We sell auxiliary equipment for injection moulding from a catalogue, mostly to small moulding shops. Many of them still pull sprues by hand, and they ask us for a swing-arm picker that takes the sprue out of the open mould and drops it beside the press.

1. Volume: 300 a year, one version for all customers.
2. Mounting: on top of the press's fixed platen, with four M12 bolts at 180 x 66 mm. No more than 50 kg. Headroom over the platen is 1,400 mm.
3. Load: 2 kg, gripper included. Sprues are 6 to 12 mm thick.
4. Reach: 450 mm of travel into the mould. Lowered, the jaws reach at least 240 mm below the platen's top. Raised, they clear it by at least 160 mm.
5. Stripping: a stroke of 120 mm along the press's opening direction, with jaws that reach a sprue 210 mm in front of the platen's face.
6. Release: up to 90 degrees aside from plumb, left or right as chosen at set-up, with the sprue turned by up to 90 degrees.
7. Time: no more than 3.5 s in the mould, from the start of the way down to the end of the way up.
8. Mould changes: one person turns the picker a quarter turn aside without tools, and it returns to the same place.
9. Supply: shop air at 0.5 MPa, with peaks of 0.7 MPa, and 230 V at no more than 100 W.
10. Safety: after an emergency stop, an opened gate, or a loss of air or power, the sprue stays held and a raised arm can't fall into the mould. Signals to the press follow EUROMAP 12. A missed sprue must be reported.
11. Making: we are a general machine and sheet-metal shop. This volume can't carry injection moulds or die-casting dies, and one fitter builds each picker with hand tools.

## Design

## What the arm does to the stand

I allow 2 kg of sprue on top of a 0.8 kg gripper, although the rating includes the gripper. With an estimated 2.9 kg for arm and wrist, 5.7 kg travels 450 mm.

At 1.5 m/s it carries ½ x 5.7 x 1.5² = 6.4 J, and its drive adds about 2 J while it stops. Over 11 mm of shock absorber, 8.4 J is a mean force of 760 N. This force sizes the stand:

- Arm plumb, 302 mm in front of the column's axis: 760 x 0.302 = 230 N m forward.
- Arm level, 540 mm above the platen: 760 x 0.54 = 410 N m sideways, and the same 230 N m as a twist about the column.

## Choosing the axes

| Choice | Taken | Alternative | Why it loses |
|---|---|---|---|
| Drive | air cylinders between stops | electric axes | lifting alone takes 5.7 x 9.81 x 1.5 = 84 W of the 100 W |
| Arm | one stage | telescopic | it saves height, but the single stage stays below 1,230 mm of the 1,400 mm; a second stage adds a rail and moving mass |
| Swing | cylinder on a crank, which changes sides at set-up | 180-degree drive | it needs a middle stop, and the side is only chosen at set-up |
| Wrist | piston with rack | small cylinder on a crank | over 90 degrees, a crank's torque falls to 71% at both ends |

From the platen up there are a pedestal, a swivel, a square column, a swinging frame with two rods, a carriage and the arm.

## Swing: the arm held level

A 40 mm bore gives 628 N at 0.5 MPa. The crank is 70 mm long, and its lever is 49 mm at plumb and 50 mm at level. That gives 31 N m outward, and 26 N m inward on the rod side.

The worst case is the arm level and fully out. The rated load needs 2 x 9.81 x 0.81 = 16 N m, and the arm, with its centre at about 0.3 m, another 8.5 N m. So 31 N m holds 24.5 N m, which is enough but not generous.

The shaft runs in a 6206 that locates it and a 6205 that floats. A finger clamped on the shaft sets the outer end. It meets its shock absorber at a slant, so a side-load adapter takes the side force.

## Kick and arm: stiffness at the jaws

Two 20 mm hardened rods, 140 mm apart, carry the carriage on four ball bushings. With the arm plumb, about 90 N hangs 178 mm in front of the crosshead. The rods' slope there is 45 x 178² / (2 x 206,000 x 7,854) = 0.0004, or some 0.4 mm at the jaws. The frame's own weight adds to that.

The kick cylinder has a 20 mm bore and strips with 157 N. Its crossbar and the stop behind the carriage clamp on the rods, so the whole 120 mm can be shifted forward to suit the mould.

The arm is an aluminium profile with a size 15 rail, which slides through two blocks on the carriage. Its cylinder lifts on the rod side: 132 N against 56 N of weight. The loaded arm would sink only below 56 / 264 mm² = 0.21 MPa, and the pressure switch stops the picker at 0.35 MPa. That is too late for the swing, whose level arm sinks below 0.5 x 24.5 / 31 = 0.40 MPa. A higher setting wouldn't hold that arm for long, since closed valves leak, so the swing cylinder needs a spring-applied rod lock, open only during a swing; room for it beside the frame has to be found.

## Wrist and jaws

The wrist piston gives 157 N, less about 40 N of seal drag. On a 9 mm pitch radius that is 1.05 N m. With the arm level, a 1.2 kg sprue may hang 1.05 / (1.2 x 9.81) = 89 mm off the axis.

A 25 mm piston closes two fingers through toggle links, and a spring opens them. I estimate 74 N on a 6 mm sprue. When the arm stops, a 1.2 kg sprue pulls with 1.2 x 1.5² / (2 x 0.011) = 123 N, its weight aside. From two jaws that takes a friction of 0.83, more than steel on plastic gives unless the teeth bite deep. So the arm must run slower, within the 3.5 s, or the gripper's piston must grow; by how much has to be worked out. The jaws open 34 mm at mid-pad, and hardened teeth bite the sprue. A switch responds only while a sprue keeps the piston short of its end, so empty jaws read as a miss.

## When the air goes

Five valves close both outlets when their coils are dead, so the axes stop and the grip stays at first. Closed valves still leak. A spring-extended pin therefore goes under the raised arm's foot, and air draws it back only during a stroke of the arm.

## The quarter turn and the column's foot

A lever nut clamps the swivel, an index pin locates it at both ends, and a peg between two screws limits the turn. With the arm level, the 12 mm pin takes the stop's twist: 230 / 0.036 = 6.4 kN, or 57 MPa of shear. The nut has four holes for its handle, so one always lies usefully in the column's window.

Four M10 bolts hold the column to the swivel's spigot. At 20 N m each pulls with about 10 kN, or 1.5 kN of friction at 0.15. About the end of the ledge their levers are 52, 92, 95 and 122 mm, which gives 540 N m against the stop's 760 x 0.41 = 310 N m at this height. They need a key; hand-tight knobs would not do.

## Pieces at 300 a year

| Pieces | Material | Process | What it asks of the shape |
|---|---|---|---|
| Pedestal | cast iron | sand cast, milled | draft, a core under the pin |
| Swivel, carriage | aluminium A356 | sand cast, milled | draft, fillets, machined seats |
| Column | S235 tube | sawn, milled | rivet nuts in the 3 mm wall |
| Valve box, column cap | DC01 sheet | cut, bent | open corners, short lips |
| Guard | aluminium 5052 | cut, bent | flat outline with two lips |
| Crosshead, crossbar, wrist housing, gripper body | aluminium 6061 | milled | straight bores, slit clamps |
| Beam | aluminium 6063 | extruded, drilled | screw ports in the section |
| Swing shaft, crank pin | steel C45 | turned | shoulders locate the neighbours |
| Wrist piston | stainless 303 | turned, rack cut | run-out beside the teeth |
| Wrist pinion | 42CrMo4 | turned, hobbed | shoulders below the tooth roots |
| Fingers, jaw tips | 42CrMo4 | milled, tips hardened | one finger for both sides |

Cylinders, valves, shock absorbers, guides, bearings, the cable chain and switches are bought.

## Hoses that follow four motions

A 31 mm conduit arches from the valve box to the carriage. The lines for wrist and gripper then pass a cable chain of 24 links and run down inside the beam. The kick's hoses roll in a bight along the guard. Two hoses loop from the column to the swing cylinder.

## Building and reaching it

The fitter starts with pedestal, centre pin and swivel, and then fits the column and its swing spindle. Valve box, swing cylinder and crosshead follow. The carriage is built with its arm on the bench and slides onto the rods before crossbar, end plate and guard. Wrist and gripper go on last, as units. For service, three screws free the valve box's cover.

## Check against the brief

| Need | Verdict |
|---|---|
| 300 a year, no moulds or dies for castings | met, though the beam's profile needs its own extrusion die; building with hand tools is to be tested |
| Four M12 at 180 x 66 mm | met, in slots |
| 50 kg | met on estimate: 36 kg from pickers of this size, about 41 kg from the sum of the pieces; to be weighed |
| 1,400 mm headroom | met: below 1,230 mm, at the chain's bend |
| 2 kg with gripper | met for lift, 132 N against 56 N, and swing, 31 N m against 24.5 N m; not shown for grip, which needs a slower arm or a larger piston and is then to be tested |
| Sprues of 6 to 12 mm | opening met at 34 mm; hold and sensing to be tested |
| 450 mm travel | met: 450 mm between the stops, from a 455 mm cylinder |
| 240 mm below, 160 mm above the platen | met: 267 and 183 mm |
| 120 mm stroke, reach of 210 mm in front | met: 120 and 242 mm, with the foot at the platen's edge |
| 90 degrees aside, sprue turned 90 degrees | met, but the swing uses 99.6 mm of its cylinder's 100 mm, so the rod end must be set closely; with the arm level, a 1.2 kg sprue may hang no more than 89 mm off the wrist's axis |
| 3.5 s in the mould | to be tested; two arm strokes at 0.72 s, two kicks at 0.5 s and 0.3 s of grip make 2.7 s |
| Quarter turn without tools | met: by handle and lever; the index pin's 0.1 mm of play at 36 mm radius is about 0.8 mm at the arm |
| 0.5 MPa, 230 V, 100 W | met: the forces above are for 0.5 MPa, the regulator keeps the peaks from the cylinders, and a 50 W supply feeds all coils and the board |
| Safe stop, EUROMAP 12, missed sprue | not met for the held sprue, which drops once the trapped air has leaked away, nor for the level arm, which then sinks, nor for the signals: the box has sockets for press and pendant, but the wiring of the press's lead to its EUROMAP 12 plug, and the pendant's housing, buttons and circuit, have still to be worked out; without the press's lead and the pendant no missed sprue is reported, and neither an opened gate nor an emergency stop can stop the picker, so these needs are missed too; the pin's hold on a raised arm at a loss of air or power is to be tested |

I accept these weak spots, except the first two, which must be cured:

- The pin holds the arm only when it is raised. Lowered, the arm may creep down as a valve leaks. A hand may then be under it, so the main cylinder needs a rod lock that grips by spring and is freed by air; its length, and whether it bears a stop at full speed, have to be worked out. The grip, too, lasts only as long as its trapped air, since a spring opens the jaws. The spring must help the air to close them, and air through a second hose must open them; the force with which the spring alone holds a sprue has to be worked out.
- Grip, not the kick's 157 N, probably limits the stripping force. How hard the sprues stick must be asked of the buyer, and the jaws' force set by it.
- Changing the swing's side means moving the crank pin and the shock absorber's block, and clamping the finger at a new angle on the shaft. On the right, the swing cylinder then clears the frame by only about 2 mm at 90 degrees.
- The swivel's greased thrust face has no seal, so it needs cleaning and fresh grease.

The model that follows still has the old gripper spring, a grip not yet sized for the sprue's pull, no rod lock on either the swing or the main cylinder, and neither the press's lead nor the pendant. I won't release it until all six are put right.

design.py (build123d, millimetres) builds the pieces and their assembly, and ends with product, the parts list, where each made piece names the folder of its shop programs. Its other words: bodies: what moves as one, the first standing still; joins: how the copies of a body hold; joints: a tree, each at 0 in the pose drawn; stops: copies that meet at the end of a range; loops: pins that close a linkage; couples: gears, screws, belts and cables; followers: pushed along until they touch; springs: their two ends; cables: drawn only; order: each copy with the way it comes from, and how far; show: about six seconds of the product at work; stands: false if it is held, hung or bolted down; mounted: what a wall, door or bench holds; edge: stands at a table's edge; yearly: how many are made in a year; spec: the ratings, loads, sizes and flows of such a product; drives: what moves each axis; tools: tool points with their payload. Part 1 of 5:

FILE: design.py
"""Pneumatic swing-arm sprue picker: 450 mm stroke, 120 mm kick, 2 kg with its gripper."""
import math
from functools import cache

from build123d import *


# On the swinging links x runs across the arm, y along the kick rods and z along the arm toward its tail.

# Stock and standards
SHEET, BLADE_T, STOUT, CHEEK_T, GUARD_T, BAR, PLATE = 1.52, 1.9, 2.66, 3.04, 3.04, 4.76, 6.35  # sheet gauges
DRAFT, CAST_FILLET = 1.2, 3
LEAD_IN, PRESSED = 0.5, 0.02  # chamfer at each fit; holes for dowels are this much under size
PITCH = {3: 0.5, 4: 0.7, 5: 0.8, 6: 1, 8: 1.25, 10: 1.5, 12: 1.75}
FINE = 1.5  # pitch of the cut threads from M14 up
CLEAR = {3: 3.4, 4: 4.5, 5: 5.5, 6: 6.6, 8: 9, 10: 11, 12: 13}
HEAD = {3: 5.5, 4: 7, 5: 8.5, 6: 10, 8: 13}  # ISO 4762
HEAD_ROOM = {4: 8, 5: 10, 6: 11, 8: 15}
SUNK_HEAD = 2.24  # ISO 10642, times the thread
G18, G14 = 9.7, 13.2  # pipe threads
KEY_W, KEY_H, KEY_SEAT, KEY_RISE = 8, 7, 4, 3.3  # DIN 6885
PIVOT_D, CLIP_D, CLIP_T = 10, 8, 1  # cylinder pivots with DIN 6799 clips
RIVET_NUT = {6: (9, 13), 8: (11, 15)}  # countersunk: hole, and length as set
RIVET_HEAD = 1  # depth of their countersinks

# Axes
SWING_Z = 540
SWING_NOW, SWING_RANGE = 59, 90  # from plumb; the swing stop sets where it ends
KICK_STROKE = 120
ARM_STROKE, ARM_OUT = 450, 280
ARM_LEFT = ARM_STROKE - ARM_OUT
SWIVEL_RANGE, WRIST_RANGE, FINGER_OPEN = 90, 90, 16
AIR, AIR_PEAK = 0.5, 0.7  # MPa

# Pedestal and swivel
FLANGE_W, FLANGE_D, FLANGE_T, FLANGE_R = 250, 116, 22, 14
BOLT_X, BOLT_Y, BOLT_SLOT = 90, 33, (22, 13.5)  # four M12 bolts in the platen
NECK_D, NECK_H = 100, 106
RIB_FOOT, RIB_TOP, RIB_H, RIB_T = 178, 124, 66, 16
RECESS_D, RECESS_H, PIN_SEAT_D, PIN_SEAT_Z = 68, 53, 52, 55
CENTRE_D, CENTRE_HEAD, CENTRE_THREAD = 25, (48, 10), 16
PEG_D, PEG_L, PEG_R, PEG_ANGLE, PEG_IN = 20, 50, 32, 45, 19
PEG_XY = PEG_R * math.sin(math.radians(PEG_ANGLE))
TRACK_W, TRACK_H, TRACK_OVER = 23, 33, 2
STOP_Z, STOP_PAD_X, STOP_SCREW_L, STOP_SPOT = 84, 46, 45, 21
INDEX_R, INDEX_D, INDEX_LIFT, INDEX_ROOM, INDEX_ROOM_H = 36, 12, 10, 18, 54
INDEX_COLLAR_H, INDEX_BOSS_H, INDEX_ROD_D, INDEX_THREAD = 15, 104, 20, 12
INDEX_TOP, INDEX_PASS = 412, 13  # the rod runs clear through the swivel's boss, up to a guide in the column
ROD_GUIDE_Z, ROD_GUIDE_D, ROD_GUIDE_L, ROD_GUIDE_FLANGE, ROD_GUIDE_PLAY = 390, 30, 33, (50, 3), 0.5
ROD_GUIDE_SCREWS = (-20, 20)
DISC_D, DISC_T = 186, 22
SPIGOT_W, SPIGOT_ROOT, SPIGOT_T, SPIGOT_H, LEDGE_Z = 96, 28, 14, 136, DISC_T + 2  # a wedge, thickest at its root
SPIGOT_FILLET, TRAY_THREAD = 5, 16
NUT_D, NUT_H, NUT_SEAT = 42, 24, 20.5
HANDLE_Z, HANDLE_STEM, HANDLE_D, HANDLE_FROM, HANDLE_TO = 139, 16, 20, 73, 164
HANDLE_HOLES, HANDLE_SPARE, HANDLE_FREE = 4, 14, 26  # wherever the nut comes tight, one of its holes lies in the window with this much to tighten and to free
HANDLE_TURN = 360 // HANDLE_HOLES + HANDLE_FREE
LEVER_Z, LEVER_D, LEVER_FROM, LEVER_KNEE, LEVER_END, LEVER_BEND, LEVER_R, LEVER_THREAD = 300, 11, -46, 96, 26, 22, 33, 22

# Column
COLUMN_W, COLUMN_WALL, COLUMN_R, COLUMN_TOP = 110, 3, 6, 912
COLUMN_Z, FRONT = NECK_H + LEDGE_Z, -COLUMN_W / 2
KNOBS = [(x, z) for x in (-31, 31) for z in (179, 224)]
KNOB_D, KNOB_L, KNOB_KEY = 24, 77, 8
SIDE_SCREWS = [(-42, z) for _, z in KNOBS[:2]]
TRAY_SCREWS = [(-32, 149), (32, 149)]
TRAY_W, TRAY_D, TRAY_BACK, TRAY_EARS = 176, 80, (104, 32), (120, 83)
CAP_H, CAP_SCREW_Z, CAP_PLAY, CAP_Z = 42, 880, 0.4, COLUMN_TOP + 0.5
STUD_Z, STUD_D, STUD_PLAY, STUD_HOLE, STUD_THREAD, STUD_FLATS = 834, 16, 0.1, 12.1, 22, 13
GROMMET_AT, GROMMET_D = (36, 839), 20
PASS_AT, PASS_D = (-20, 798), 24  # hoses from the box into the column
BEARING, TAIL_BEARING = (30, 62, 16), (25, 52, 15)  # a 6206-2RS locates the shaft, a 6205-2RS floats
BEARING_SUNK, HOUSING_RING = 6, (65, 2, 2.15)  # DIN 472
HOUSING_D, HOUSING_FLANGE, HOUSING_LIP, HOUSING_L, HOUSING_PCD = 72, 104, 8, 122, 92
HOUSING_PILOT, HOUSING_TAIL, HOUSING_ROOM = 28, 64, 56
HOUSING_Y = FRONT - HOUSING_LIP
HOUSING_SCREWS = [(p.position.X, p.position.Y) for p in PolarLocations(HOUSING_PCD / 2, 4, 45)]
AIR_UNIT_Z, AIR_UNIT, AIR_UNIT_SCREWS = 680, (84, 40, 40), [(-12, 12), (12, 12)]  # behind the column

# Valve box
BOX_W, BOX_D, BOX_H, BOX_Z, BOX_Y = 120, 148, 272, 552, -50
BOX_CUT, BOX_LIP, LIP_FROM, COVER_R, COVER_GAP = 43, 23, 44, 8, 0.15
BOX_SCREWS = [(y, z) for y in (28, 84) for z in (56, 220)]
COVER_SCREW_X, COVER_SCREWS = -13, [(0, 191), (BOX_D, 191), (BOX_D, 60)]
MANIFOLD_AT, MANIFOLD, MANIFOLD_PITCH, VALVE, VALVE_PITCH = (74, 192), (128, 58, 25), (118, 44), (15, 92, 26), 16
VALVES = {"swing": ("in", "out"), "lock": ("back",), "grip": ("open", "shut"), "wrist": ("home", "over"), "arm": ("up", "down"), "kick": ("forward", "back")}  # each coil fills the outlet of its name
SWITCHES = ["swung in", "swung out", "kicked forward", "kicked back", "arm up", "arm down", "lock back", "sprue held"]
STANDOFF_H = 8
BOARD_AT, BOARD = (58, 85), (100, 140, 1.6)
BOARD_HOLES = [*[(x, y) for x in (-46, 46) for y in (-38, 66)], (0, 46), (-3, -38)]
BOARD_POSTS = [(BOARD_AT[0] - x, BOARD_AT[1] + y) for x, y in BOARD_HOLES]
PLUGS = {**{name: (x, 55) for name, x in zip(VALVES, (38.5, 24.5, 10.5, -10.5, -24.5, -38.5))}, **{name: (11.5 * (3.5 - k), 37) for k, name in enumerate(SWITCHES)},
         "supply": (-32, -32), "air": (-17, -33), "pendant": (36, -13), "press": (37, -1), "press contacts": (25, -61)}  # the middle of each socket on the board
SUPPLY_AT, SUPPLY, SUPPLY_PITCH = (128, 95), (30, 99, 82), 74
EARTH_AT, COVER_EARTH = [(134, 28), (118, 28)], (100, 60)  # one stud for the mains' earth alone, one for bonding
GLAND_AT, GLAND_THREAD, GLAND_D, GLAND_H, CONDUIT_D = (-52, 104), 32, 37, 40, 31
REGULATOR_AT, INLET_AT, PENDANT_AT, SOCKET_D, PRESS_AT = (-23, 52), (-52, 112), (-52, 36), 20, (17, 50)
INLET_CUT = (28, 32)  # IEC 60320 C14 with a fuse
FEED_Y, EXHAUST_AT, EXHAUST_HOLE, LEAD_GLAND_AT = 122, (122, 192), 18, (135, 250)  # behind the column

# Swing drive and kick frame
SWING_CYLINDER = dict(bore=40, stroke=100, length=176, tube=42, cap=46, nose=30, nose_l=14, rod=16)  # bore and stroke
TANG, TANG_W, ROD_END_L, ROD_END_W, CYLINDER_Y = 15, 14, 48, 14, -82
ROD_TIP, ROD_TAP = 20, 22  # the drawn-in rod ends so far from the nose's shoulder, and is tapped so deep
CRANK, CRANK_SEAT = (40, 58), (12, 20)
DOG_Y, DOG_T, DOG_R, DOG_W, DOG_BORE, DOG_HUB, DOG_LUG, DOG_SCREW_Z = -70, 21.5, 75, 16, 38, 56, (30, 43), 34  # the swing stop
BUFFER_X, BUFFER_Y, BUFFER, BUFFER_PITCH, BUFFER_SUNK = 36, -77, (24, 35, 56), 36, 8.5  # the block of its shock absorber
ADAPTER_D, ADAPTER_L, ADAPTER_PIN, ADAPTER_ADDS = 18, 49, 10, 34  # that absorber's side-load adapter
BUFFER_SCREWS = [(side * BUFFER_X, end * BUFFER_PITCH / 2 - DOG_R) for side in (-1, 1) for end in (-1, 1)]
CROSSHEAD_Y, CROSSHEAD_T, CROSSHEAD_H, CROSSHEAD_LEFT, CLAMP_LUG, CLAMP_SCREW_Z = -92, 32, 36, 92, (34, 48), -38
CROSSHEAD_STEP, GUARD_CORNER = (11, 11), 28  # room for the swing cylinder's cap at the end of a swing to the right
ROD_D, ROD_X, ROD_L, ROD_SEAT, ROD_END_SEAT, ROD_THREAD = 20, 70, 461, 18, 5, 23
ROD_Y = CROSSHEAD_Y - CROSSHEAD_T + ROD_SEAT
FRAME_X, END_T, END_H, END_NOTCH, END_BULGE = 109, 15, 44, (33, 15, -16), (46, 12, -34)
END_Y = ROD_Y - ROD_L + ROD_END_SEAT
GUARD_FRONT, GUARD_LIP, GUARD_DROP = END_Y - END_T - 9, 15, -166  # lips as short as the brake folds them
GUARD_TONGUE = [(-555, -233), (-430, -233), (-255, -170)]
GUARD_SCREWS = [(y, z) for y in (END_Y - END_T / 2, CROSSHEAD_Y - CROSSHEAD_T / 2) for z in (-10, 10)]
CLIP_FOOT, GUARD_CLIPS, CLIP_Z, FACE_CLIP = 12, (-380, -490), 12, (46, 48)  # hose clips
CROSSBAR_Y, CROSSBAR_X, CROSSBAR_T, CROSSBAR_H, PINCH_X, SLIT = -415, 95, 25, 30, 17, 2
OVERRUN = 2.5  # the pistons of kick and arm stop so far short of their covers
KICK_CYLINDER = dict(bore=20, stroke=KICK_STROKE + 2 * OVERRUN, length=KICK_STROKE + 67, tube=22, cap=27, nose=22, nose_l=16, rod=8)
FLOAT_L, KICK_PORT_TURN = 38, 55
CHAMBER, PISTON_H, PORT_Z = 25, 15, 12  # in the bought cylinders, from the nose's shoulder
DAMPER_D, DAMPER_L, DAMPER_CAP, DAMPER_STROKE, FRONT_DAMPER_X = 14, 95, 8, 12, 38
DAMPER_LEFT, STOP_COLLAR = 1, (17, 20)  # a collar on each absorber is the stop, and leaves it so much of its stroke
DAMPER_BACK, DAMPER_USED = DAMPER_CAP + DAMPER_LEFT, DAMPER_STROKE - DAMPER_LEFT
REAR_DAMPER, REAR_DAMPER_OUT, COLLAR_T = (62, -35), 9, 16

# Carriage
CARRIAGE_Y, CARRIAGE_X, CARRIAGE_LOW, CARRIAGE_TOP = -355, 62, -53, 63
CARRIAGE_WALL, CARRIAGE_PAD, CARRIAGE_SIDE, CHANNEL_X = 13, 15, 35, 48
BOSS_D, BOSS_L, BUSHING, RING = 46, 92, (20, 32, 42), (33.7, 1.2, 1.3)  # LM20UU and DIN 472 rings
BLOCK, BLOCK_Z, BLOCK_HOLES, GUIDE_H = (34, 19.5, 57), (-22, 36), 26, 24  # size 15 low guide blocks
BLOCK_SCREWS = [(p.position.X, z + p.position.Y) for z in BLOCK_Z for p in GridLocations(BLOCK_HOLES, BLOCK_HOLES, 2, 2)]
CROSS_SCREWS = [(-36, 7), (0, 7), (36, 7)]
CROSS_PLATE, CROSS_GAP, UP_DAMPER_X = (-54, 102, 42, 82), 24, 37
TOP_SCREWS = [(-55, 8), (-55, 26), (-33, 7)]
POST_SCREWS = [(55, 8), (55, 26)]
TOP_PLATE, CONDUIT_X = (-121, -25, 78), -97
POST_X, POST_Y, POST_H, SHELF_X, SHELF_T = (49, 61), (2, 39), 35, (24, 85), 14
ARM_DAMPER, CHAIN_PLATE_SCREWS = (35, 26), (10, 26)
LOCK_X, LOCK_Y, LOCK_Z, LOCK_END, LOCK_SIZE, LOCK_L, LOCK_STROKE, LOCK_PIN_D, LOCK_HOLES = 58, (18, 80), -119, -141, 29, 36, 10, 8, 20
LOCK_NOSE, LOCK_FLANGE = 14, (36, 8)  # the pin's guide
LOCK_AT, LOCK_TIP_X, SENSOR_AT, LOCK_SCREWS = (62, LOCK_Z), 44, (37, -109), [(86, 30), (86, 68)]

# Arm
BEAM_W, BEAM_D, BEAM_L, BEAM_WALL, BEAM_LAND, BEAM_THREAD = 44, 28, 695, 2.2, 7, 15
BEAM_PORTS = [(x, y) for x in (-16.5, 16.5) for y in (-8.5, 8.5)]
BEAM_WINDOW = (20, 60, 50)  # width, length, place
ARM_Y = CARRIAGE_PAD + GUIDE_H + BEAM_D / 2  # behind the carriage's face
FOOT_Z, FOOT_T, FOOT_X, FOOT_Y = -385, 8, (-54, 52), (-24, 18)
RAIL_W, RAIL_H, RAIL_L, RAIL_PITCH, RAIL_HOLES, RAIL_GROOVE = 15, 12.5, 690, 60, 12, (5.2, 1.5, 4)
RAIL_SCREWS = [BEAM_L - RAIL_L / 2 + (k - (RAIL_HOLES - 1) / 2) * RAIL_PITCH for k in range(RAIL_HOLES)]
RAIL_TOP = -BEAM_D / 2 - RAIL_H
MAIN_X, MAIN_PORT_TURN = -43, -70
TIES = {108: 105, 241: 62, 356: 48, 491: 14}  # the place of each cable tie, and how far the hose has wound round the tube
MAIN_CYLINDER = dict(bore=20, stroke=ARM_STROKE + 2 * OVERRUN, length=ARM_STROKE + 67, tube=22, cap=27, nose=22, nose_l=16, rod=8)
MAIN_Z = CARRIAGE_TOP + PLATE
MAIN_ROD_ROOM, BOSS_FLAT_W, BOSS_FLAT_Y = 2.5, 24, ARM_Y - 8  # the carriage's left boss is milled clear of the main rod
BOSS_FLAT_X = MAIN_X - MAIN_CYLINDER["rod"] / 2 - MAIN_ROD_ROOM
STOP_H, STRIKER_T, STRIKER_X, STOP_X, STOP_FRONT, STOP_WEB, STOP_ROOM = 30, 10, 45, 20, -20, 4, (15.4, 3)
STOP_SCREWS = [(-6, z) for z in (7.5, 22.5)]
DEPTH_STOP_Z = FOOT_Z + BEAM_L - ARM_LEFT - STOP_H
STRIKE_Z = DEPTH_STOP_Z + STOP_H - STRIKER_T
CHAIN_H, CHAIN_W, CHAIN_PITCH, CHAIN_END, CHAIN_FLEX = 20, 30, 25, 18, 41
CHAIN_FROM, CHAIN_RUNS = 118, (13, 6, 5)  # its first pin; links going out, in the bend and coming back: an even bend, and enough for the full stroke

# Wrist
WRIST_X, WRIST_Y, WRIST_H, LEG_H, LEG_X = 33, (-35, 16), 36, 14, 23.5
WRIST_SCREWS = [(x, -18.5) for x in (-28.3, 28.3)]  # from above, in front of the beam
WRIST_BOLTS, BOLT_SUNK = [(x, 10) for x in (-27.5, 27.5)], 16  # from below, where the beam would be in a driver's way
MODULE, TEETH, BACKLASH, RACK_Y, RACK_LINE, RACK_RELIEF, RACK_FLAT, RACK_SEAL = 1, 18, 0.08, -15, 6, 4.5, 16.5, 21
RACK_STROKE = math.pi * MODULE * TEETH * WRIST_RANGE / 360
RACK_Z, RACK_L = -LEG_H - WRIST_H / 2, 50.6
RACK_BAND, BAND_GROOVE, BUMPER_D, BUMPER_L = 17.5, (17, 2.5), 8, 10  # guide bands, and the stop screws in the caps
PISTON_D, PISTON_PLAY, SEAL_GROOVE, FACE_SEAL = 20, 0.4, (16.5, 2.65), (24, 1.15)
WRIST_BEARING, WRIST_SEAT, PINION_ROOM, COLLAR_H = (12, 24, 6), 23.99, 21, 5  # 6901
END_CAP_T, END_CAP_BEVEL, END_CAP_ROOM, END_CAP_ROOM_Y = 10, 6, 3.5, 7.5
END_CAP_SCREWS = [(y, z) for y in (-15, 15) for z in (-7, 7)]
HUB_H, HUB_GAP, HUB_BORE, HUB_SET = 17, 1, 13, 7
HUB_Z = -LEG_H - WRIST_H - HUB_GAP

# Gripper
GRIP_W, GRIP_D, GRIP_L, GRIP_NOSE, GRIP_STEP = 46, 32, 61, 16, 49
GRIP_BORE, GRIP_BORE_L, GRIP_ROD, GRIP_BOSS, GRIP_LAND, GRIP_PORT, GRIP_PASSAGE, GRIP_VENT = 25, 37, 8, 7, 6, (9.5, -5.5), 12, 2
GRIP_GROOVE, GRIP_BUSH, GRIP_MAGNET, GRIP_SPIGOT, HUB_SEAL = (19, 2.65), (10, 20), (10, 20, 3), (16, 2), (29, FACE_SEAL[1])
HUB_SCREWS = [(x, y) for x in (-17, 17) for y in (-8.5, 8.5)]
CHEEK_SCREWS, GRIP_HOLES = ([(x, z) for x in (-9, 9)] for z in (-56, -42))
CHEEK_HOLES, CHEEK_HOLE_D = [(x, z) for x in (-14, 14) for z in (-68, -83)], 3
SWITCH, SWITCH_Z, SWITCH_SCREWS, SWITCH_SET = (8, 8, 75), -8, (-29, -49), 2  # it can be shifted so far either way
PIN_D, PIN_PLAY, PIVOT_X, PIVOT_Z, SPACER_Z, CHEEK_TAPER = 4, 0.03, 6.5, -102, -91, -82
TAIL, LINK_L, EYE_R, TONGUE_T = (8.5, 20), 16, 4.2, 5  # toggle
FINGER_T, FINGER_L, FINGER_X = 15.6, 43, (-3, 4)
FINGER_BAR, BAR_SCREWS, PAD_SCREWS, PAD_FROM = (6, 20, 74), (26, 37), (53, 67), 46
PAD_PITCH, PAD_VEE, PAD_HOLLOW_Z, PAD_HOLLOW, PAD_HOLLOW_D = 2, 0.9, 60, 1.5, 15.875  # sharp teeth, and a hollow for thick sprues
BLADE_W, BLADE_Z = 12, -168


def turned(x, z, angle):
    """The point (x, z) after a turn about +y."""
    c, s = math.cos(math.radians(angle)), math.sin(math.radians(angle))
    return x * c + z * s, z * c - x * s


def cylinder_reach(swing):
    """From the swing cylinder's stud to the crank pin, as (x, z)."""
    x, z = turned(*CRANK, swing)
    return x, SWING_Z + z - STUD_Z


def toggle(opening):
    """The right finger's tail pin (x, z) and the height of the piston's pin."""
    x, z = turned(*TAIL, -opening)
    x, z = PIVOT_X + x, PIVOT_Z + z
    return x, z, z + math.sqrt(LINK_L**2 - x**2)


def crank_arm(swing):
    """The swing cylinder's lever about the swing axis, in metres."""
    (x, z), (u, w) = turned(*CRANK, swing), cylinder_reach(swing)
    return abs(x * w - z * u) / math.hypot(u, w) / 1000


SWING_LENGTH = math.hypot(*cylinder_reach(SWING_NOW))
SWING_OUT = SWING_LENGTH - math.hypot(*cylinder_reach(0)) + 0.2  # of the rod's stroke
SWING_LEAN = math.degrees(math.atan2(cylinder_reach(SWING_NOW)[0], -cylinder_reach(SWING_NOW)[1]))
TAIL_X, TAIL_Z, EYE_Z = toggle(FINGER_OPEN)
GRIP_STROKE = EYE_Z - toggle(0)[2]

PX, NX, PY, NY, PZ, NZ = (1, 0, 0), (-1, 0, 0), (0, 1, 0), (0, -1, 0), (0, 0, 1), (0, 0, -1)
DOWN = (Align.CENTER, Align.CENTER, Align.MAX)
UP = (Align.CENTER, Align.CENTER, Align.MIN)
FROM_BEHIND = Plane(origin=(0, 0, 0), x_dir=NX, z_dir=PY)


# ---------------------------------------------------------------- features

def facing(point, out, x_dir=None):
    """A place at point whose +z looks along out."""
    return Plane(origin=point, z_dir=out, x_dir=x_dir).location


def on_face(out, *points):
    return Locations(*[facing(p, out) for p in points])


def block(xs, ys, zs, mode=Mode.ADD):
    with Locations([(sum(xs) / 2, sum(ys) / 2, sum(zs) / 2)]):
        Box(abs(xs[1] - xs[0]), abs(ys[1] - ys[0]), abs(zs[1] - zs[0]), mode=mode)


def drilled(d, depth):
    Cylinder(d / 2, depth, align=DOWN, mode=Mode.SUBTRACT)


def seat(d, depth):
    """A reamed or bored hole with its lead-in."""
    drilled(d, depth)
    Cone(d / 2, d / 2 + LEAD_IN, LEAD_IN, align=DOWN, mode=Mode.SUBTRACT)


def tapped(d, depth):
    """A blind thread, drilled three pitches deeper."""
    drilled(d, depth)
    drilled(round(d - PITCH[d] + 0.001, 1), depth + 3 * PITCH[d])


def counterbored(d, depth, sunk=None):
    drilled(CLEAR[d], depth)
    drilled(HEAD_ROOM[d], sunk or d + 0.5)


def countersunk(d, depth):
    drilled(CLEAR[d], depth)
    Cone(CLEAR[d] / 2, SUNK_HEAD * d / 2, (SUNK_HEAD * d - CLEAR[d]) / 2, align=DOWN, mode=Mode.SUBTRACT)


def rivet_hole(d, depth):
    r = RIVET_NUT[d][0] / 2
    drilled(2 * r, depth)
    Cone(r, r + RIVET_HEAD, RIVET_HEAD, align=DOWN, mode=Mode.SUBTRACT)


def outline(*corners, plane=Plane.XY):
    """A face through corners (x, y) or (x, y, radius)."""
    with BuildSketch() as sketch:
        Polygon(*[c[:2] for c in corners], align=None)
        for x, y, radius in (c for c in corners if len(c) == 3):
            fillet(sketch.vertices().sort_by_distance((x, y, 0))[0], radius)
    face = sketch.sketch.face()
    return plane * (face if face.normal_at().Z > 0 else -face)


def folded(*corners, t, r, plane):
    """The section of a bent sheet whose middle runs through corners; r is the inside radius."""
    with BuildSketch() as sketch:
        with BuildLine():
            FilletPolyline(*corners, radius=r + t / 2)
        trace(line_width=t)
    face = sketch.sketch.face()
    return plane * (face if face.normal_at().Z > 0 else -face)


def spun(*corners):
    """Revolves corners (radius, z) about z."""
    revolve(outline(*corners, plane=Plane.XZ), Axis.Z)


def pivot_end(z):
    """Corners of a cylinder pivot that starts at z, with its clip groove and lead-in."""
    r, groove = PIVOT_D / 2 - 0.02, z + TANG_W + 0.2
    top = groove + CLIP_T + 0.1
    return [(r, z), (r, groove), (CLIP_D / 2, groove), (CLIP_D / 2, top), (r, top), (r, top + 1.5), (r - LEAD_IN, top + 2), (0, top + 2)]


def thread_end(d, pitch, shoulder, tip):
    """Corners of an outside thread from its relief at the shoulder to its chamfered tip."""
    way, root = math.copysign(1, tip - shoulder), d / 2 - 0.75 * pitch
    relief = shoulder + way * (3 if pitch > 1.3 else 2)
    return [(root, shoulder), (root, relief), (d / 2, relief), (d / 2, tip - way * 0.75 * pitch), (root, tip)]


def roots(part, z):
    """The edges where bosses and ribs rise from the level z."""
    floor = part.faces().filter_by(Plane.XY).filter_by_position(Axis.Z, z - 0.01, z + 0.01).sort_by(SortBy.AREA)[-1]
    return [edge for wire in floor.inner_wires() for edge in wire.edges()]


def junctions(part, where):
    """The edges at which the large tapered bosses run into ribs and walls."""
    bosses = part.faces().filter_by(GeomType.CONE).filter_by(lambda face: face.area > 5000)
    return [edge for edge in bosses.edges() if where(edge @ 0.5)]


def slot_face(length, width, at, plane, rotation=0):
    with BuildSketch(plane) as sketch:
        with Locations(at):
            SlotOverall(length, width, rotation=rotation)
    return sketch.sketch


def keyseat(radius, z, length):
    extrude(slot_face(length, KEY_W, (0, z), Plane.YZ.offset(radius - KEY_SEAT), 90), KEY_H, mode=Mode.SUBTRACT)


# ---------------------------------------------------------------- pedestal and swivel

@cache
def pedestal_core():
    """The recess under the centre pin's head, with the core's print."""
    with BuildPart() as core:
        spun((0, -25), (RECESS_D / 2 - 1, -25), (RECESS_D / 2, 0), (RECESS_D / 2 - 2, RECESS_H, 5), (0, RECESS_H))
    return core.part


@cache
def pedestal_casting(stock=0):
    """The pedestal as cast, with stock on its sole and its top."""
    with BuildPart() as casting:
        with BuildSketch():
            RectangleRounded(FLANGE_W, FLANGE_D, FLANGE_R)
        extrude(amount=FLANGE_T, taper=DRAFT)
        fillet(casting.edges().group_by(Axis.Z)[-1], CAST_FILLET)
        Cone(NECK_D / 2, NECK_D / 2 - (NECK_H + stock) / 48, NECK_H + stock, align=UP)
        with BuildSketch():
            with Locations((0, PEG_XY + 2)):
                RectangleRounded(2 * STOP_PAD_X + 8, 27, 6)  # pads for the stop screws
        extrude(amount=NECK_H - 6, taper=DRAFT)
        with BuildSketch(Plane.XY.offset(FLANGE_T - 1)):
            RectangleRounded(RIB_FOOT, RIB_T, 4)
        with BuildSketch(Plane.XY.offset(RIB_H)):
            RectangleRounded(RIB_TOP, RIB_T - 3, 4)
        loft()
        fillet(roots(casting.part, FLANGE_T) + junctions(casting.part, lambda p: abs(p.Y) < RIB_T / 2 and FLANGE_T + 1 < p.Z < RIB_H + 1), CAST_FILLET)
        if stock:
            extrude(casting.faces().sort_by(Axis.Z)[0], stock, taper=DRAFT)
        add(pedestal_core(), mode=Mode.SUBTRACT)
    return casting.part


@cache
def make_pedestal():
    with BuildPart() as pedestal:
        add(pedestal_casting())
        with BuildSketch():
            with GridLocations(2 * BOLT_X, 2 * BOLT_Y, 2, 2):
                SlotOverall(*BOLT_SLOT)
        extrude(amount=FLANGE_T + 1, mode=Mode.SUBTRACT)
        with on_face(NZ, (0, 0, 0)):
            drilled(PIN_SEAT_D, PIN_SEAT_Z)
        with on_face(PZ, (0, 0, NECK_H)):
            seat(CENTRE_D, NECK_H)
        with on_face(PZ, (-INDEX_R, 0, NECK_H), (0, -INDEX_R, NECK_H)):  # at work and turned aside
            seat(INDEX_D, INDEX_LIFT + 2)
        with BuildSketch(Plane.XY.offset(NECK_H)):  # the stop peg's track
            with BuildLine(mode=Mode.PRIVATE) as track:
                CenterArc((0, 0), PEG_R, PEG_ANGLE - TRACK_OVER, SWIVEL_RANGE + 2 * TRACK_OVER)
            SlotArc(track.line.edge(), TRACK_W)
        extrude(amount=-TRACK_H, mode=Mode.SUBTRACT)
        for side in (-1, 1):
            with on_face((side, 0, 0), (side * (STOP_PAD_X + 6), PEG_XY, STOP_Z)):
                drilled(STOP_SPOT, 6)
                drilled(10, STOP_PAD_X + 6 - PEG_XY + 2)
    return pedestal.part


@cache
def swivel_casting(stock=0):
    """The swivel as cast, with stock under its disc and on its spigot's face."""
    face, half = FRONT + COLUMN_WALL, SPIGOT_W / 2
    with BuildPart() as casting:
        with BuildSketch():
            Circle(DISC_D / 2)
        extrude(amount=DISC_T, taper=DRAFT)
        fillet(casting.edges().group_by(Axis.Z)[-1], CAST_FILLET)
        front = face - 4.2
        section = [(half, front, 5), (half, face + SPIGOT_ROOT, 5)]
        low = outline(*section, *[(-x, y, r) for x, y, r in reversed(section)], plane=Plane.XY.offset(DISC_T))
        lean = (SPIGOT_H - DISC_T) * math.tan(math.radians(DRAFT))
        section = [(half - lean, front + lean, 5 - lean), (half - lean, face + SPIGOT_T, 5 - lean)]
        loft([low, outline(*section, *[(-x, y, r) for x, y, r in reversed(section)], plane=Plane.XY.offset(SPIGOT_H))])
        with Locations((-INDEX_R, 0, DISC_T)):
            Cone(13, 11.2, INDEX_BOSS_H - DISC_T + stock, align=UP)
        fillet(roots(casting.part, DISC_T), SPIGOT_FILLET)
        if stock:
            extrude(casting.faces().sort_by(Axis.Z)[0], stock, taper=DRAFT)
    return casting.part


@cache
def make_swivel():
    face = FRONT + COLUMN_WALL
    with BuildPart() as swivel:
        add(swivel_casting())
        block((-60, 60), (face - 10, face), (LEDGE_Z, SPIGOT_H + 1), Mode.SUBTRACT)  # the column's seat and ledge
        with on_face(PZ, (0, 0, DISC_T + 8)):
            drilled(NUT_D + 1, DISC_T + 8 - NUT_SEAT)
        with on_face(NZ, (0, 0, 0)):
            seat(CENTRE_D, DISC_T)
        block((0, CENTRE_D / 2 + KEY_RISE), (-KEY_W / 2, KEY_W / 2), (0, DISC_T), Mode.SUBTRACT)
        with on_face(NZ, (PEG_XY, PEG_XY, 0)):
            seat(PEG_D - PRESSED, PEG_IN)
        with on_face(NZ, (-INDEX_R, 0, 0)):
            seat(INDEX_ROOM, INDEX_ROOM_H)
            drilled(INDEX_PASS, INDEX_BOSS_H)
        with on_face(NY, *[(x, face, z - NECK_H) for x, z in KNOBS]):
            drilled(10, SPIGOT_ROOT)
        with on_face(NY, *[(x, face, z - NECK_H) for x, z in TRAY_SCREWS]):
            tapped(6, TRAY_THREAD)
        with on_face(NY, *[(x, face, z - NECK_H) for x, z in SIDE_SCREWS]):
            tapped(4, 11)
    return swivel.part


CENTRE_KEY_Z, CENTRE_KEY_L, PIN_SHOULDER = NECK_H + 9, 14, NECK_H + NUT_SEAT - 1.5 - PIN_SEAT_Z


@cache
def make_centre_pin():
    head, r, shoulder = CENTRE_HEAD[0] / 2, CENTRE_D / 2 - 0.02, PIN_SHOULDER
    with BuildPart() as pin:
        spun((0, -CENTRE_HEAD[1]), (head - 1, -CENTRE_HEAD[1]), (head, 1 - CENTRE_HEAD[1]), (head, 0), (r, 0), (r, shoulder - LEAD_IN), (r - LEAD_IN, shoulder),
             *thread_end(CENTRE_THREAD, FINE, shoulder, shoulder + NUT_H), (0, shoulder + NUT_H))
        keyseat(CENTRE_D / 2, CENTRE_KEY_Z - PIN_SEAT_Z, CENTRE_KEY_L)
    return pin.part


HANDLE_ROOT, HANDLE_THREAD = NUT_D / 2 - 2, 10.5
HANDLE_SEATS = [Rot(0, 0, 360 / HANDLE_HOLES * k) * facing((NUT_D / 2, 0, HANDLE_Z - NECK_H - NUT_SEAT), PX) for k in range(HANDLE_HOLES)]


@cache
def make_lever_nut():
    r, bore = NUT_D / 2, CENTRE_THREAD / 2
    with BuildPart() as nut:
        spun((bore, 0), (r - 1, 0), (r, 1), (r, NUT_H - 1), (r - 1, NUT_H), (bore, NUT_H))
        with Locations(*HANDLE_SEATS):
            drilled(HANDLE_STEM + 1, r - HANDLE_ROOT)
            drilled(10, r - 5)
    return nut.part


@cache
def make_handle():
    stem, grip, start, end = HANDLE_STEM / 2, HANDLE_D / 2, HANDLE_FROM - HANDLE_ROOT, HANDLE_TO - HANDLE_ROOT
    with BuildPart() as handle:
        spun((0, -HANDLE_THREAD), *reversed(thread_end(10, PITCH[10], 0, -HANDLE_THREAD)), (stem, 0), (stem, start - 8), (grip, start + 4), (grip, end, 8), (0, end))
    return handle.part


@cache
def make_index_nose():
    nose, collar = INDEX_D / 2 - 0.02, INDEX_ROOM / 2 - 0.03
    with BuildPart() as piece:
        spun((0, 1 - INDEX_LIFT), (nose - 1, 1 - INDEX_LIFT), (nose, 3 - INDEX_LIFT), (nose, 0), (collar, 0), (collar, INDEX_COLLAR_H - LEAD_IN), (collar - LEAD_IN, INDEX_COLLAR_H), (0, INDEX_COLLAR_H))
        with on_face(PZ, (0, 0, INDEX_COLLAR_H)):
            tapped(8, INDEX_THREAD)
    return piece.part


INDEX_ROD_Z, INDEX_ROD_STEP = NECK_H + INDEX_COLLAR_H, INDEX_BOSS_H - INDEX_COLLAR_H + 4


@cache
def make_index_rod():
    shank, r, step, top = INDEX_D / 2 - 0.025, INDEX_ROD_D / 2, INDEX_ROD_STEP, INDEX_TOP - INDEX_ROD_Z
    with BuildPart() as rod:
        spun((0, -10), *reversed(thread_end(8, PITCH[8], 0, -10)), (shank - LEAD_IN, 0), (shank, LEAD_IN), (shank, step), (r, step), (r, top - 2), (r - 2, top), (0, top))
        with on_face(PX, (r, 0, LEVER_Z - INDEX_ROD_Z)):
            drilled(12, INDEX_ROD_D)
    return rod.part


@cache
def make_rod_guide():
    """Goes through the column's left wall, and takes the tilt of the index rod when its lever is lifted."""
    r, flange, t = ROD_GUIDE_D / 2 - 0.05, ROD_GUIDE_FLANGE[0] / 2, ROD_GUIDE_FLANGE[1]
    with BuildPart() as guide:
        spun((0, -t), (flange - LEAD_IN, -t), (flange, LEAD_IN - t), (flange, 0), (r, 0), (r, ROD_GUIDE_L - 1), (r - 1, ROD_GUIDE_L), (0, ROD_GUIDE_L))
        with on_face(PX, (r, 0, -INDEX_R - FRONT)):
            drilled(INDEX_ROD_D + ROD_GUIDE_PLAY, ROD_GUIDE_D)
        with on_face(PZ, *[(0, y, 0) for y in ROD_GUIDE_SCREWS]):
            drilled(CLEAR[4], t)
    return guide.part


@cache
def make_index_lever():
    with BuildPart() as lever:
        with BuildLine(Plane.XZ) as path:
            straight = Line((0, 0), (LEVER_KNEE - LEVER_FROM, 0))
            knee = JernArc(straight @ 1, straight % 1, LEVER_R, -LEVER_BEND)
            Line(knee @ 1, knee @ 1 + (knee % 1) * LEVER_END)
        with BuildSketch(Plane.YZ):
            Circle(LEVER_D / 2)
        sweep(path=path.line)
        with BuildSketch(Plane.YZ):
            Circle(6)  # rolled M12
        extrude(amount=LEVER_THREAD)
    return lever.part


# ---------------------------------------------------------------- column and valve box

def window_edge(angle):
    """Where the side of the handle meets a wall of the column, at an angle from that wall's middle."""
    return round(COLUMN_W / 2 * math.tan(math.radians(angle)) + HANDLE_STEM / 2 / math.cos(math.radians(angle)), 1)


WINDOW_NEAR, WINDOW_FAR, WINDOW_H, WINDOW_R = window_edge(HANDLE_SPARE), window_edge(HANDLE_TURN - 90), HANDLE_Z - COLUMN_Z + HANDLE_STEM / 2 + 3, 5
M6_RIVET_NUTS = [*[facing((x, FRONT, SWING_Z + z), NY) for x, z in HOUSING_SCREWS], *[facing((FRONT, BOX_Y + y, BOX_Z + z), NX) for y, z in BOX_SCREWS],
                 *[facing((x, -FRONT, AIR_UNIT_Z + z), PY) for x, z in AIR_UNIT_SCREWS]]
M8_RIVET_NUTS = [facing((x, FRONT, SWING_Z + z), NY) for x, z in BUFFER_SCREWS]


@cache
def make_column():
    half, wall, length = COLUMN_W / 2, COLUMN_WALL + 1, COLUMN_TOP - COLUMN_Z
    front = lambda spots: on_face(NY, *[(x, -half, z - COLUMN_Z) for x, z in spots])
    rear = lambda spots: on_face(PY, *[(x, half, z - COLUMN_Z) for x, z in spots])
    left = lambda spots: on_face(NX, *[(-half, y, z - COLUMN_Z) for y, z in spots])
    with BuildPart() as column:
        with BuildSketch():
            RectangleRounded(COLUMN_W, COLUMN_W, COLUMN_R)
            RectangleRounded(COLUMN_W - 2 * COLUMN_WALL, COLUMN_W - 2 * COLUMN_WALL, COLUMN_R - COLUMN_WALL, mode=Mode.SUBTRACT)
        extrude(amount=length)
        for face, spots, d in ((front, KNOBS, CLEAR[10]), (front, SIDE_SCREWS, CLEAR[4]), (front, TRAY_SCREWS, CLEAR[6]), (front, [GROMMET_AT], GROMMET_D),
                               (front, [(0, SWING_Z)], HOUSING_D), (rear, [(0, SWING_Z)], HOUSING_TAIL),
                               (front, [(0, STUD_Z)], STUD_D), (rear, [(0, STUD_Z)], STUD_HOLE), (front, [(0, CAP_SCREW_Z)], 3), (rear, [(0, CAP_SCREW_Z)], 3),
                               (left, [PASS_AT], PASS_D), (left, [(0, ROD_GUIDE_Z)], ROD_GUIDE_D), (left, [(y, ROD_GUIDE_Z) for y in ROD_GUIDE_SCREWS], 4)):
            with face(spots):
                drilled(d, wall)
        for places, d in ((M6_RIVET_NUTS, 6), (M8_RIVET_NUTS, 8)):
            with Locations(*[Pos(0, 0, -COLUMN_Z) * place for place in places]):
                rivet_hole(d, wall)
        extrude(slot_face(LEVER_D + 2 + INDEX_LIFT - 0.5, LEVER_D + 2, (0, LEVER_Z - COLUMN_Z + INDEX_LIFT / 2 - 0.75), Plane.YZ.offset(half - wall), 90), wall, mode=Mode.SUBTRACT)
        for plane, edge in ((Plane.YZ.offset(half - COLUMN_R), WINDOW_NEAR), (Plane.XZ.offset(-half), WINDOW_FAR)):  # the handle's window runs round the rear corner
            extrude(outline((-edge, -1), (half, -1), (half, WINDOW_H), (-edge, WINDOW_H, WINDOW_R), plane=plane), COLUMN_R, mode=Mode.SUBTRACT)
    return column.part


@cache
def make_column_cap():
    mid, wide = COLUMN_W / 2 + CAP_PLAY + SHEET / 2, COLUMN_W / 2 - 1.5
    section = [(-mid, -CAP_H), (-mid, SHEET / 2), (mid, SHEET / 2), (mid, -CAP_H)]
    with BuildPart() as cap:
        for plane in (Plane.XZ, Plane.YZ):
            extrude(folded(*section, t=SHEET, r=SHEET, plane=plane), wide, both=True)
        for side in (-1, 1):
            with on_face((0, side, 0), (0, side * (mid + 2), CAP_SCREW_Z - CAP_Z)):
                drilled(CLEAR[3], 4)
    return cap.part


@cache
def make_yellow_bracket():
    t, half, back = STOUT, TRAY_W / 2, -3 * STOUT
    with BuildPart() as bracket:
        section = [(-half + t / 2, TRAY_EARS[0]), (-half + t / 2, t / 2), (half - t / 2, t / 2), (half - t / 2, TRAY_EARS[1])]
        extrude(folded(*section, t=t, r=t, plane=Plane.XZ.offset(-back)), TRAY_D + back)
        fillet([e for e in bracket.edges().filter_by(Axis.X) if e.center().Z > TRAY_EARS[1] - 1], 5)
        extrude(folded((back - 1, t / 2), (-t / 2, t / 2), (-t / 2, TRAY_BACK[1]), t=t, r=t, plane=Plane.YZ), TRAY_BACK[0] / 2, both=True)
        with on_face(NY, *[(x, -t, z - COLUMN_Z) for x, z in TRAY_SCREWS]):
            drilled(CLEAR[6], t)
    return bracket.part


def chamfer_place(along, y):
    """A place on the box's upper slope, looking outward."""
    step = along / math.sqrt(2)
    return facing((BOX_CUT - BOX_W - step, y, BOX_H - step), (-1, 0, 1), PY)


def spots(at, pitch):
    return [(at[0] + p.position.X, at[1] + p.position.Y) for p in GridLocations(*pitch, 2, 2)]


SUPPLY_SCREWS = [(SUPPLY_AT[0], SUPPLY_AT[1] + side * SUPPLY_PITCH / 2) for side in (-1, 1)]


@cache
def make_box_chassis():
    """Back, top and bottom of the valve box; the origin is its lower front corner at the column."""
    t, m = SHEET, SHEET / 2
    knee, tip = BOX_CUT - BOX_W + m * math.tan(math.pi / 8), -BOX_W + t
    rise = knee - tip
    with BuildPart() as chassis:
        section = [(tip, m + rise), (knee, m), (-m, m), (-m, BOX_H - m), (knee, BOX_H - m), (tip, BOX_H - m - rise)]
        extrude(folded(*section, t=t, r=t, plane=Plane.XZ), -BOX_D)
        for y, way in ((0, 1), (BOX_D, -1)):
            block((1, -2 * t), (y, y + way * 3 * t), (LIP_FROM - 2, BOX_H - LIP_FROM + 2), Mode.SUBTRACT)  # relief for the lips
        lips = [(-BOX_LIP, m), (-m, m), (-m, BOX_D - m), (-BOX_LIP, BOX_D - m)]
        extrude(folded(*lips, t=t, r=t, plane=Plane.XY.offset(LIP_FROM)), BOX_H - 2 * LIP_FROM)
        for z, way in ((0, 1), (BOX_H, -1)):  # room for the cover's round corners
            for y, side in ((0, 1), (BOX_D, -1)):
                end = Plane(origin=(BOX_CUT - BOX_W, y, z), x_dir=(-1, 0, way), z_dir=(way, 0, 1))
                reach, across = (BOX_CUT - t) * math.sqrt(2) + 1, side * end.y_dir.Y
                extrude(outline((reach - 12, 0), (reach, 0), (reach, across * 8), plane=end), 4, both=True, mode=Mode.SUBTRACT)
        for places, d in ((BOX_SCREWS, CLEAR[6]), (spots(MANIFOLD_AT, MANIFOLD_PITCH), 7.1), (BOARD_POSTS, 4.2), (SUPPLY_SCREWS, CLEAR[3]),
                          (EARTH_AT, 4), ([EXHAUST_AT], EXHAUST_HOLE), ([LEAD_GLAND_AT], 12.3), ([(PASS_AT[0] - BOX_Y, PASS_AT[1] - BOX_Z)], PASS_D)):
            with on_face(PX, *[(0, y, z) for y, z in places]):
                drilled(d, t)
        for y, z in COVER_SCREWS:
            with on_face(PY if y else NY, (COVER_SCREW_X, y, z)):
                drilled(6.4, t)
        for at, d in ((GLAND_AT, GLAND_THREAD + 0.5), (REGULATOR_AT, G14 + 0.3)):
            with on_face(PZ, (*at, BOX_H)):
                drilled(d, t)
        with on_face(NZ, (*PENDANT_AT, 0)):
            drilled(SOCKET_D + 0.3, t)
        with Locations((*INLET_AT, 0)):
            Box(*INLET_CUT, 4 * t, mode=Mode.SUBTRACT)
        with Locations(chamfer_place(*PRESS_AT)):
            drilled(SOCKET_D + 0.3, t + 0.1)
    return chassis.part


@cache
def make_box_cover():
    t, out = SHEET, COVER_GAP + SHEET / 2
    with BuildPart() as cover:
        section = [(-1, -out), (-BOX_W - t / 2, -out), (-BOX_W - t / 2, BOX_D + out), (-1, BOX_D + out)]
        extrude(folded(*section, t=t, r=COVER_R, plane=Plane.XY), BOX_H)
        bend, knee = -BOX_W + COVER_R, BOX_CUT - BOX_W
        low = knee - bend
        side = outline((0, 0), (knee, 0, 20), (bend, low), (-BOX_W - 5, low), (-BOX_W - 5, BOX_H - low), (bend, BOX_H - low), (knee, BOX_H, 20), (0, BOX_H), plane=Plane.XZ.offset(5))
        extrude(side, -BOX_D - 10, mode=Mode.INTERSECT)
        for y, z in COVER_SCREWS:
            with on_face(PY if y else NY, (COVER_SCREW_X, y + (4 if y else -4), z)):
                drilled(CLEAR[5], 4)
        with on_face(PX, (-BOX_W, *COVER_EARTH)):
            drilled(4, t)
    return cover.part


@cache
def make_control_board():
    with BuildPart() as board:
        with BuildSketch():
            Rectangle(*BOARD[:2])
            with Locations(*BOARD_HOLES):
                Circle(1.6, mode=Mode.SUBTRACT)
        extrude(amount=BOARD[2])
    return board.part


# ---------------------------------------------------------------- swing joint

BEARING_SHOULDER, TAIL_BEARING_Z = BEARING_SUNK + BEARING[2], HOUSING_L - TAIL_BEARING[2] - 1


@cache
def make_bearing_housing():
    """Its origin is the flange's face; z runs into the column. Both outer rings slide in, and the rear one has no shoulder."""
    lip, pilot, tail, room = HOUSING_FLANGE / 2, HOUSING_D / 2 - 0.03, HOUSING_TAIL / 2 - 0.03, HOUSING_ROOM / 2
    front, rear, groove, groove_z = BEARING[1] / 2, TAIL_BEARING[1] / 2, HOUSING_RING[0] / 2, BEARING_SUNK - HOUSING_RING[2]
    with BuildPart() as housing:
        spun((front + LEAD_IN, 0), (lip - 1, 0), (lip, 1), (lip, HOUSING_LIP), (pilot, HOUSING_LIP), (pilot, HOUSING_PILOT - 1), (pilot - 1, HOUSING_PILOT), (tail, HOUSING_PILOT),
             (tail, HOUSING_L - 1), (tail - 1, HOUSING_L), (rear + LEAD_IN, HOUSING_L), (rear, HOUSING_L - LEAD_IN), (rear, TAIL_BEARING_Z - 3), (room, TAIL_BEARING_Z - 5),
             (room, BEARING_SHOULDER), (front, BEARING_SHOULDER), (front, BEARING_SUNK), (groove, BEARING_SUNK), (groove, groove_z), (front, groove_z), (front, LEAD_IN))
        with on_face(NZ, *[(x, y, 0) for x, y in HOUSING_SCREWS]):
            drilled(CLEAR[6], HOUSING_LIP)
    return housing.part


SHAFT_COLLAR, SHAFT_KEY_L, SHAFT_END, SHAFT_THREAD = HOUSING_Y - CROSSHEAD_Y, 22, TAIL_BEARING_Z + TAIL_BEARING[2] - 2.5, 13
SHAFT_RIM = HOUSING_Y - DOG_Y - 0.2  # it keeps the swing stop off the housing's screws
SHAFT_WAIST = 28  # the front bearing passes freely over all that lies behind its seat


@cache
def make_swing_shaft():
    """Its origin lies in the housing's face."""
    r, collar, waist, nose, end = BEARING[0] / 2, DOG_BORE / 2 - 0.015, SHAFT_WAIST / 2, -SHAFT_COLLAR - CROSSHEAD_T, SHAFT_END
    front, rear, step = r + 0.004, TAIL_BEARING[0] / 2 + 0.004, TAIL_BEARING_Z - 2
    with BuildPart() as shaft:
        spun((0, nose), (r - 1, nose), (r - 0.01, nose + 1), (r - 0.01, -SHAFT_COLLAR), (collar - LEAD_IN, -SHAFT_COLLAR), (collar, LEAD_IN - SHAFT_COLLAR), (collar, -SHAFT_RIM),
             (collar + 2, -SHAFT_RIM), (collar + 2, -2), (collar, -2), (collar, BEARING_SUNK), (front, BEARING_SUNK), (front, BEARING_SHOULDER - 1.5), (waist, BEARING_SHOULDER - 0.5),
             (waist, step - 1.5), (rear, step), (rear, end - LEAD_IN), (rear - LEAD_IN, end), *thread_end(TAIL_BEARING[0], FINE, end, end + SHAFT_THREAD), (0, end + SHAFT_THREAD))
        keyseat(r, nose + CROSSHEAD_T / 2, SHAFT_KEY_L)
    return shaft.part


@cache
def make_bearing_spacer():
    with BuildPart() as spacer:
        with BuildSketch():
            Circle(SHAFT_WAIST / 2 + 3)
            Circle(SHAFT_WAIST / 2 + 0.05, mode=Mode.SUBTRACT)
        extrude(amount=TAIL_BEARING_Z - BEARING_SHOULDER)
    return spacer.part


STUD_L = COLUMN_W / 2 - COLUMN_WALL - CYLINDER_Y - TANG_W / 2
STUD_FLATS_Z = (STUD_L - 13, STUD_L - 4)


@cache
def make_cylinder_stud():
    """Its origin is the shoulder inside the column's rear wall; z runs forward."""
    r = (STUD_D - STUD_PLAY) / 2
    with BuildPart() as stud:
        spun((0, -STUD_THREAD), *reversed(thread_end(12, PITCH[12], 0, -STUD_THREAD)), (r - LEAD_IN, 0), (r, LEAD_IN), (r, STUD_L), *pivot_end(STUD_L))
        for side in (-1, 1):
            block((side * STUD_FLATS / 2, side * r), (-r, r), STUD_FLATS_Z, Mode.SUBTRACT)  # for a spanner
    return stud.part


CRANK_COLLAR, CRANK_SHANK, CRANK_THREAD = CYLINDER_Y - ROD_END_W / 2 - CROSSHEAD_Y, CRANK_SEAT[1] - 0.5, 12

@cache
def make_crank_pin():
    r = CRANK_SEAT[0] / 2 - 0.015
    with BuildPart() as pin:
        spun((0, -CRANK_SHANK), (r - LEAD_IN, -CRANK_SHANK), (r, LEAD_IN - CRANK_SHANK), (r, 0), (7.5, 0), (7.5, CRANK_COLLAR), *pivot_end(CRANK_COLLAR))
        with on_face(NZ, (0, 0, -CRANK_SHANK)):
            tapped(6, CRANK_THREAD)
    return pin.part


@cache
def make_swing_stop():
    """Clamps on the shaft's collar; its finger strikes the shock absorber when it points down."""
    lug, top = DOG_LUG[0] / 2, DOG_LUG[1]
    with BuildPart() as stop:
        with BuildSketch(Plane.XZ) as shape:
            Circle(DOG_HUB / 2)
            RectangleRounded(2 * lug, top, 2, align=(Align.CENTER, Align.MIN))
            RectangleRounded(DOG_W, DOG_R + 8, 2, align=(Align.CENTER, Align.MAX))
            fillet(shape.vertices().filter_by(lambda v: abs(Vector(v).length - DOG_HUB / 2) < 0.01 and abs(v.X) < lug + 0.01), 6.5)
        extrude(amount=DOG_T)
        with on_face(PY, (0, 0, 0)):
            seat(DOG_BORE, DOG_T)
        block((-SLIT / 2, SLIT / 2), (-DOG_T, 0), (0, top), Mode.SUBTRACT)
        with on_face(NX, (-lug, -DOG_T / 2, DOG_SCREW_Z)):
            drilled(CLEAR[8], lug)
            drilled(8, 2 * lug)
    return stop.part


@cache
def make_buffer_block():
    """Holds the swing's shock absorber, on either side; its origin is on the column's front."""
    width, depth, height = BUFFER
    with BuildPart() as holder:
        extrude(outline((0, -height / 2), (0, height / 2), (-depth, height / 2, 2), (-depth, -height / 2, 2), plane=Plane.YZ), width / 2, both=True)
        with on_face(PX, (width / 2, BUFFER_Y - FRONT, 0)):
            drilled(ADAPTER_D, width)
        with on_face(NY, *[(0, -depth, end * BUFFER_PITCH / 2) for end in (-1, 1)]):
            counterbored(8, depth, BUFFER_SUNK)
    return holder.part


# ---------------------------------------------------------------- kick frame

@cache
def make_crosshead():
    """Its origin is on the swing axis, in its rear face. The crank pin's seat decides to which side the arm swings."""
    h, lug, low, (cx, cz) = CROSSHEAD_H / 2, CLAMP_LUG[0] / 2, -CLAMP_LUG[1], CRANK
    crank = [(cx - 4, h, 10), (cx + 20, cz + 4, 14), (cx - 2, cz + 20, 14)]
    shape = outline((-CROSSHEAD_LEFT, -h, 12), (-lug, -h, 9), (-lug, low, 3), (lug, low, 3), (lug, -h, 9), (FRAME_X, -h, 2), (FRAME_X, h, 2),
                    *crank, (0, h + 10, 12), *[(-x, z, r) for x, z, r in reversed(crank)], (-CROSSHEAD_LEFT, h, 12), plane=Plane.XZ)
    with BuildPart() as crosshead:
        extrude(shape, CROSSHEAD_T)
        block((FRAME_X - CROSSHEAD_STEP[0], FRAME_X), (-CROSSHEAD_STEP[1], 0), (-h, h), Mode.SUBTRACT)
        with on_face(PY, (0, 0, 0)):
            seat(BEARING[0], CROSSHEAD_T)
        block((-KEY_W / 2, KEY_W / 2), (-CROSSHEAD_T, 0), (0, BEARING[0] / 2 + KEY_RISE), Mode.SUBTRACT)
        block((-SLIT / 2, SLIT / 2), (-CROSSHEAD_T, 0), (low, 0), Mode.SUBTRACT)
        with on_face(PX, (lug, -CROSSHEAD_T / 2, CLAMP_SCREW_Z)):
            drilled(CLEAR[8], lug)
            drilled(8, 2 * lug)
        with on_face(PY, (-cx, 0, cz), (cx, 0, cz)):
            seat(*CRANK_SEAT)
        with on_face(NY, (-cx, -CROSSHEAD_T, cz), (cx, -CROSSHEAD_T, cz)):
            counterbored(6, CROSSHEAD_T)
        with on_face(NY, *[(x, -CROSSHEAD_T, 0) for x in (-ROD_X, ROD_X)]):
            seat(ROD_D, ROD_SEAT)
        with on_face(PY, *[(x, 0, 0) for x in (-ROD_X, ROD_X)]):
            counterbored(8, CROSSHEAD_T - ROD_SEAT)
        with on_face(PX, *[(FRAME_X, y - CROSSHEAD_Y, z) for y, z in GUARD_SCREWS[2:]]):
            tapped(5, 12)
    return crosshead.part


@cache
def make_kick_rod():
    r = ROD_D / 2
    with BuildPart() as rod:
        spun((0, 0), (r - 1, 0), (r, 1), (r, ROD_L - 1), (r - 1, ROD_L), (0, ROD_L))
        for out, z in ((NZ, 0), (PZ, ROD_L)):
            with on_face(out, (0, 0, z)):
                tapped(8, ROD_THREAD)
    return rod.part


@cache
def make_end_plate():
    """Its origin is on the swing axis, in its rear face; the dip passes the kick cylinder."""
    h = END_H / 2
    right = [(END_BULGE[1], END_BULGE[2], 30), (END_BULGE[0], -h, 30), (FRAME_X, -h, 2), (FRAME_X, h, 2), (END_NOTCH[0], h, 3), (END_NOTCH[0], -4, 10), (END_NOTCH[1], END_NOTCH[2], 20)]
    with BuildPart() as plate:
        extrude(outline(*right, *[(-x, z, r) for x, z, r in reversed(right)], plane=Plane.XZ), END_T)
        with on_face(PY, *[(x, 0, 0) for x in (-ROD_X, ROD_X)]):
            seat(ROD_D, ROD_END_SEAT)
        with on_face(NY, *[(x, -END_T, 0) for x in (-ROD_X, ROD_X)]):
            countersunk(8, END_T)
        with on_face(PX, *[(FRAME_X, y - END_Y, z) for y, z in GUARD_SCREWS[:2]]):
            tapped(5, 12)
    return plate.part


def pinch(x, way, thickness, height, end):
    """The slit and the M6 screw hole that clamp a piece on the rod at x."""
    with on_face(PY, (x, 0, 0)):
        seat(ROD_D, thickness)
    block((x, end + way), (-thickness, 0), (-SLIT / 2, SLIT / 2), Mode.SUBTRACT)
    with on_face(PZ, (x + way * PINCH_X, -thickness / 2, height / 2)):
        drilled(CLEAR[6], height / 2)
        drilled(6, height)


@cache
def make_crossbar():
    with BuildPart() as bar:
        with BuildSketch(Plane.XZ):
            RectangleRounded(2 * CROSSBAR_X, CROSSBAR_H, 2)
        extrude(amount=CROSSBAR_T)
        for way in (-1, 1):
            pinch(way * ROD_X, way, CROSSBAR_T, CROSSBAR_H, way * CROSSBAR_X)
        for x, d in ((0, KICK_CYLINDER["nose"]), (FRONT_DAMPER_X, DAMPER_D)):
            with on_face(PY, (x, 0, 0)):
                drilled(d, CROSSBAR_T)
    return bar.part


@cache
def make_rear_stop():
    """Clamps on the right rod; its ear takes the carriage's shock absorber."""
    h, end, (x, z) = CROSSBAR_H / 2, CROSSBAR_X - ROD_X, (REAR_DAMPER[0] - ROD_X, REAR_DAMPER[1])
    with BuildPart() as stop:
        extrude(outline((end, h, 2), (x - 10, h, 12), (x - 10, z - 10, 8), (x + 10, z - 10, 8), (x + 14, -h, 7), (end, -h, 2), plane=Plane.XZ), COLLAR_T)
        pinch(0, 1, COLLAR_T, CROSSBAR_H, end)
    return stop.part
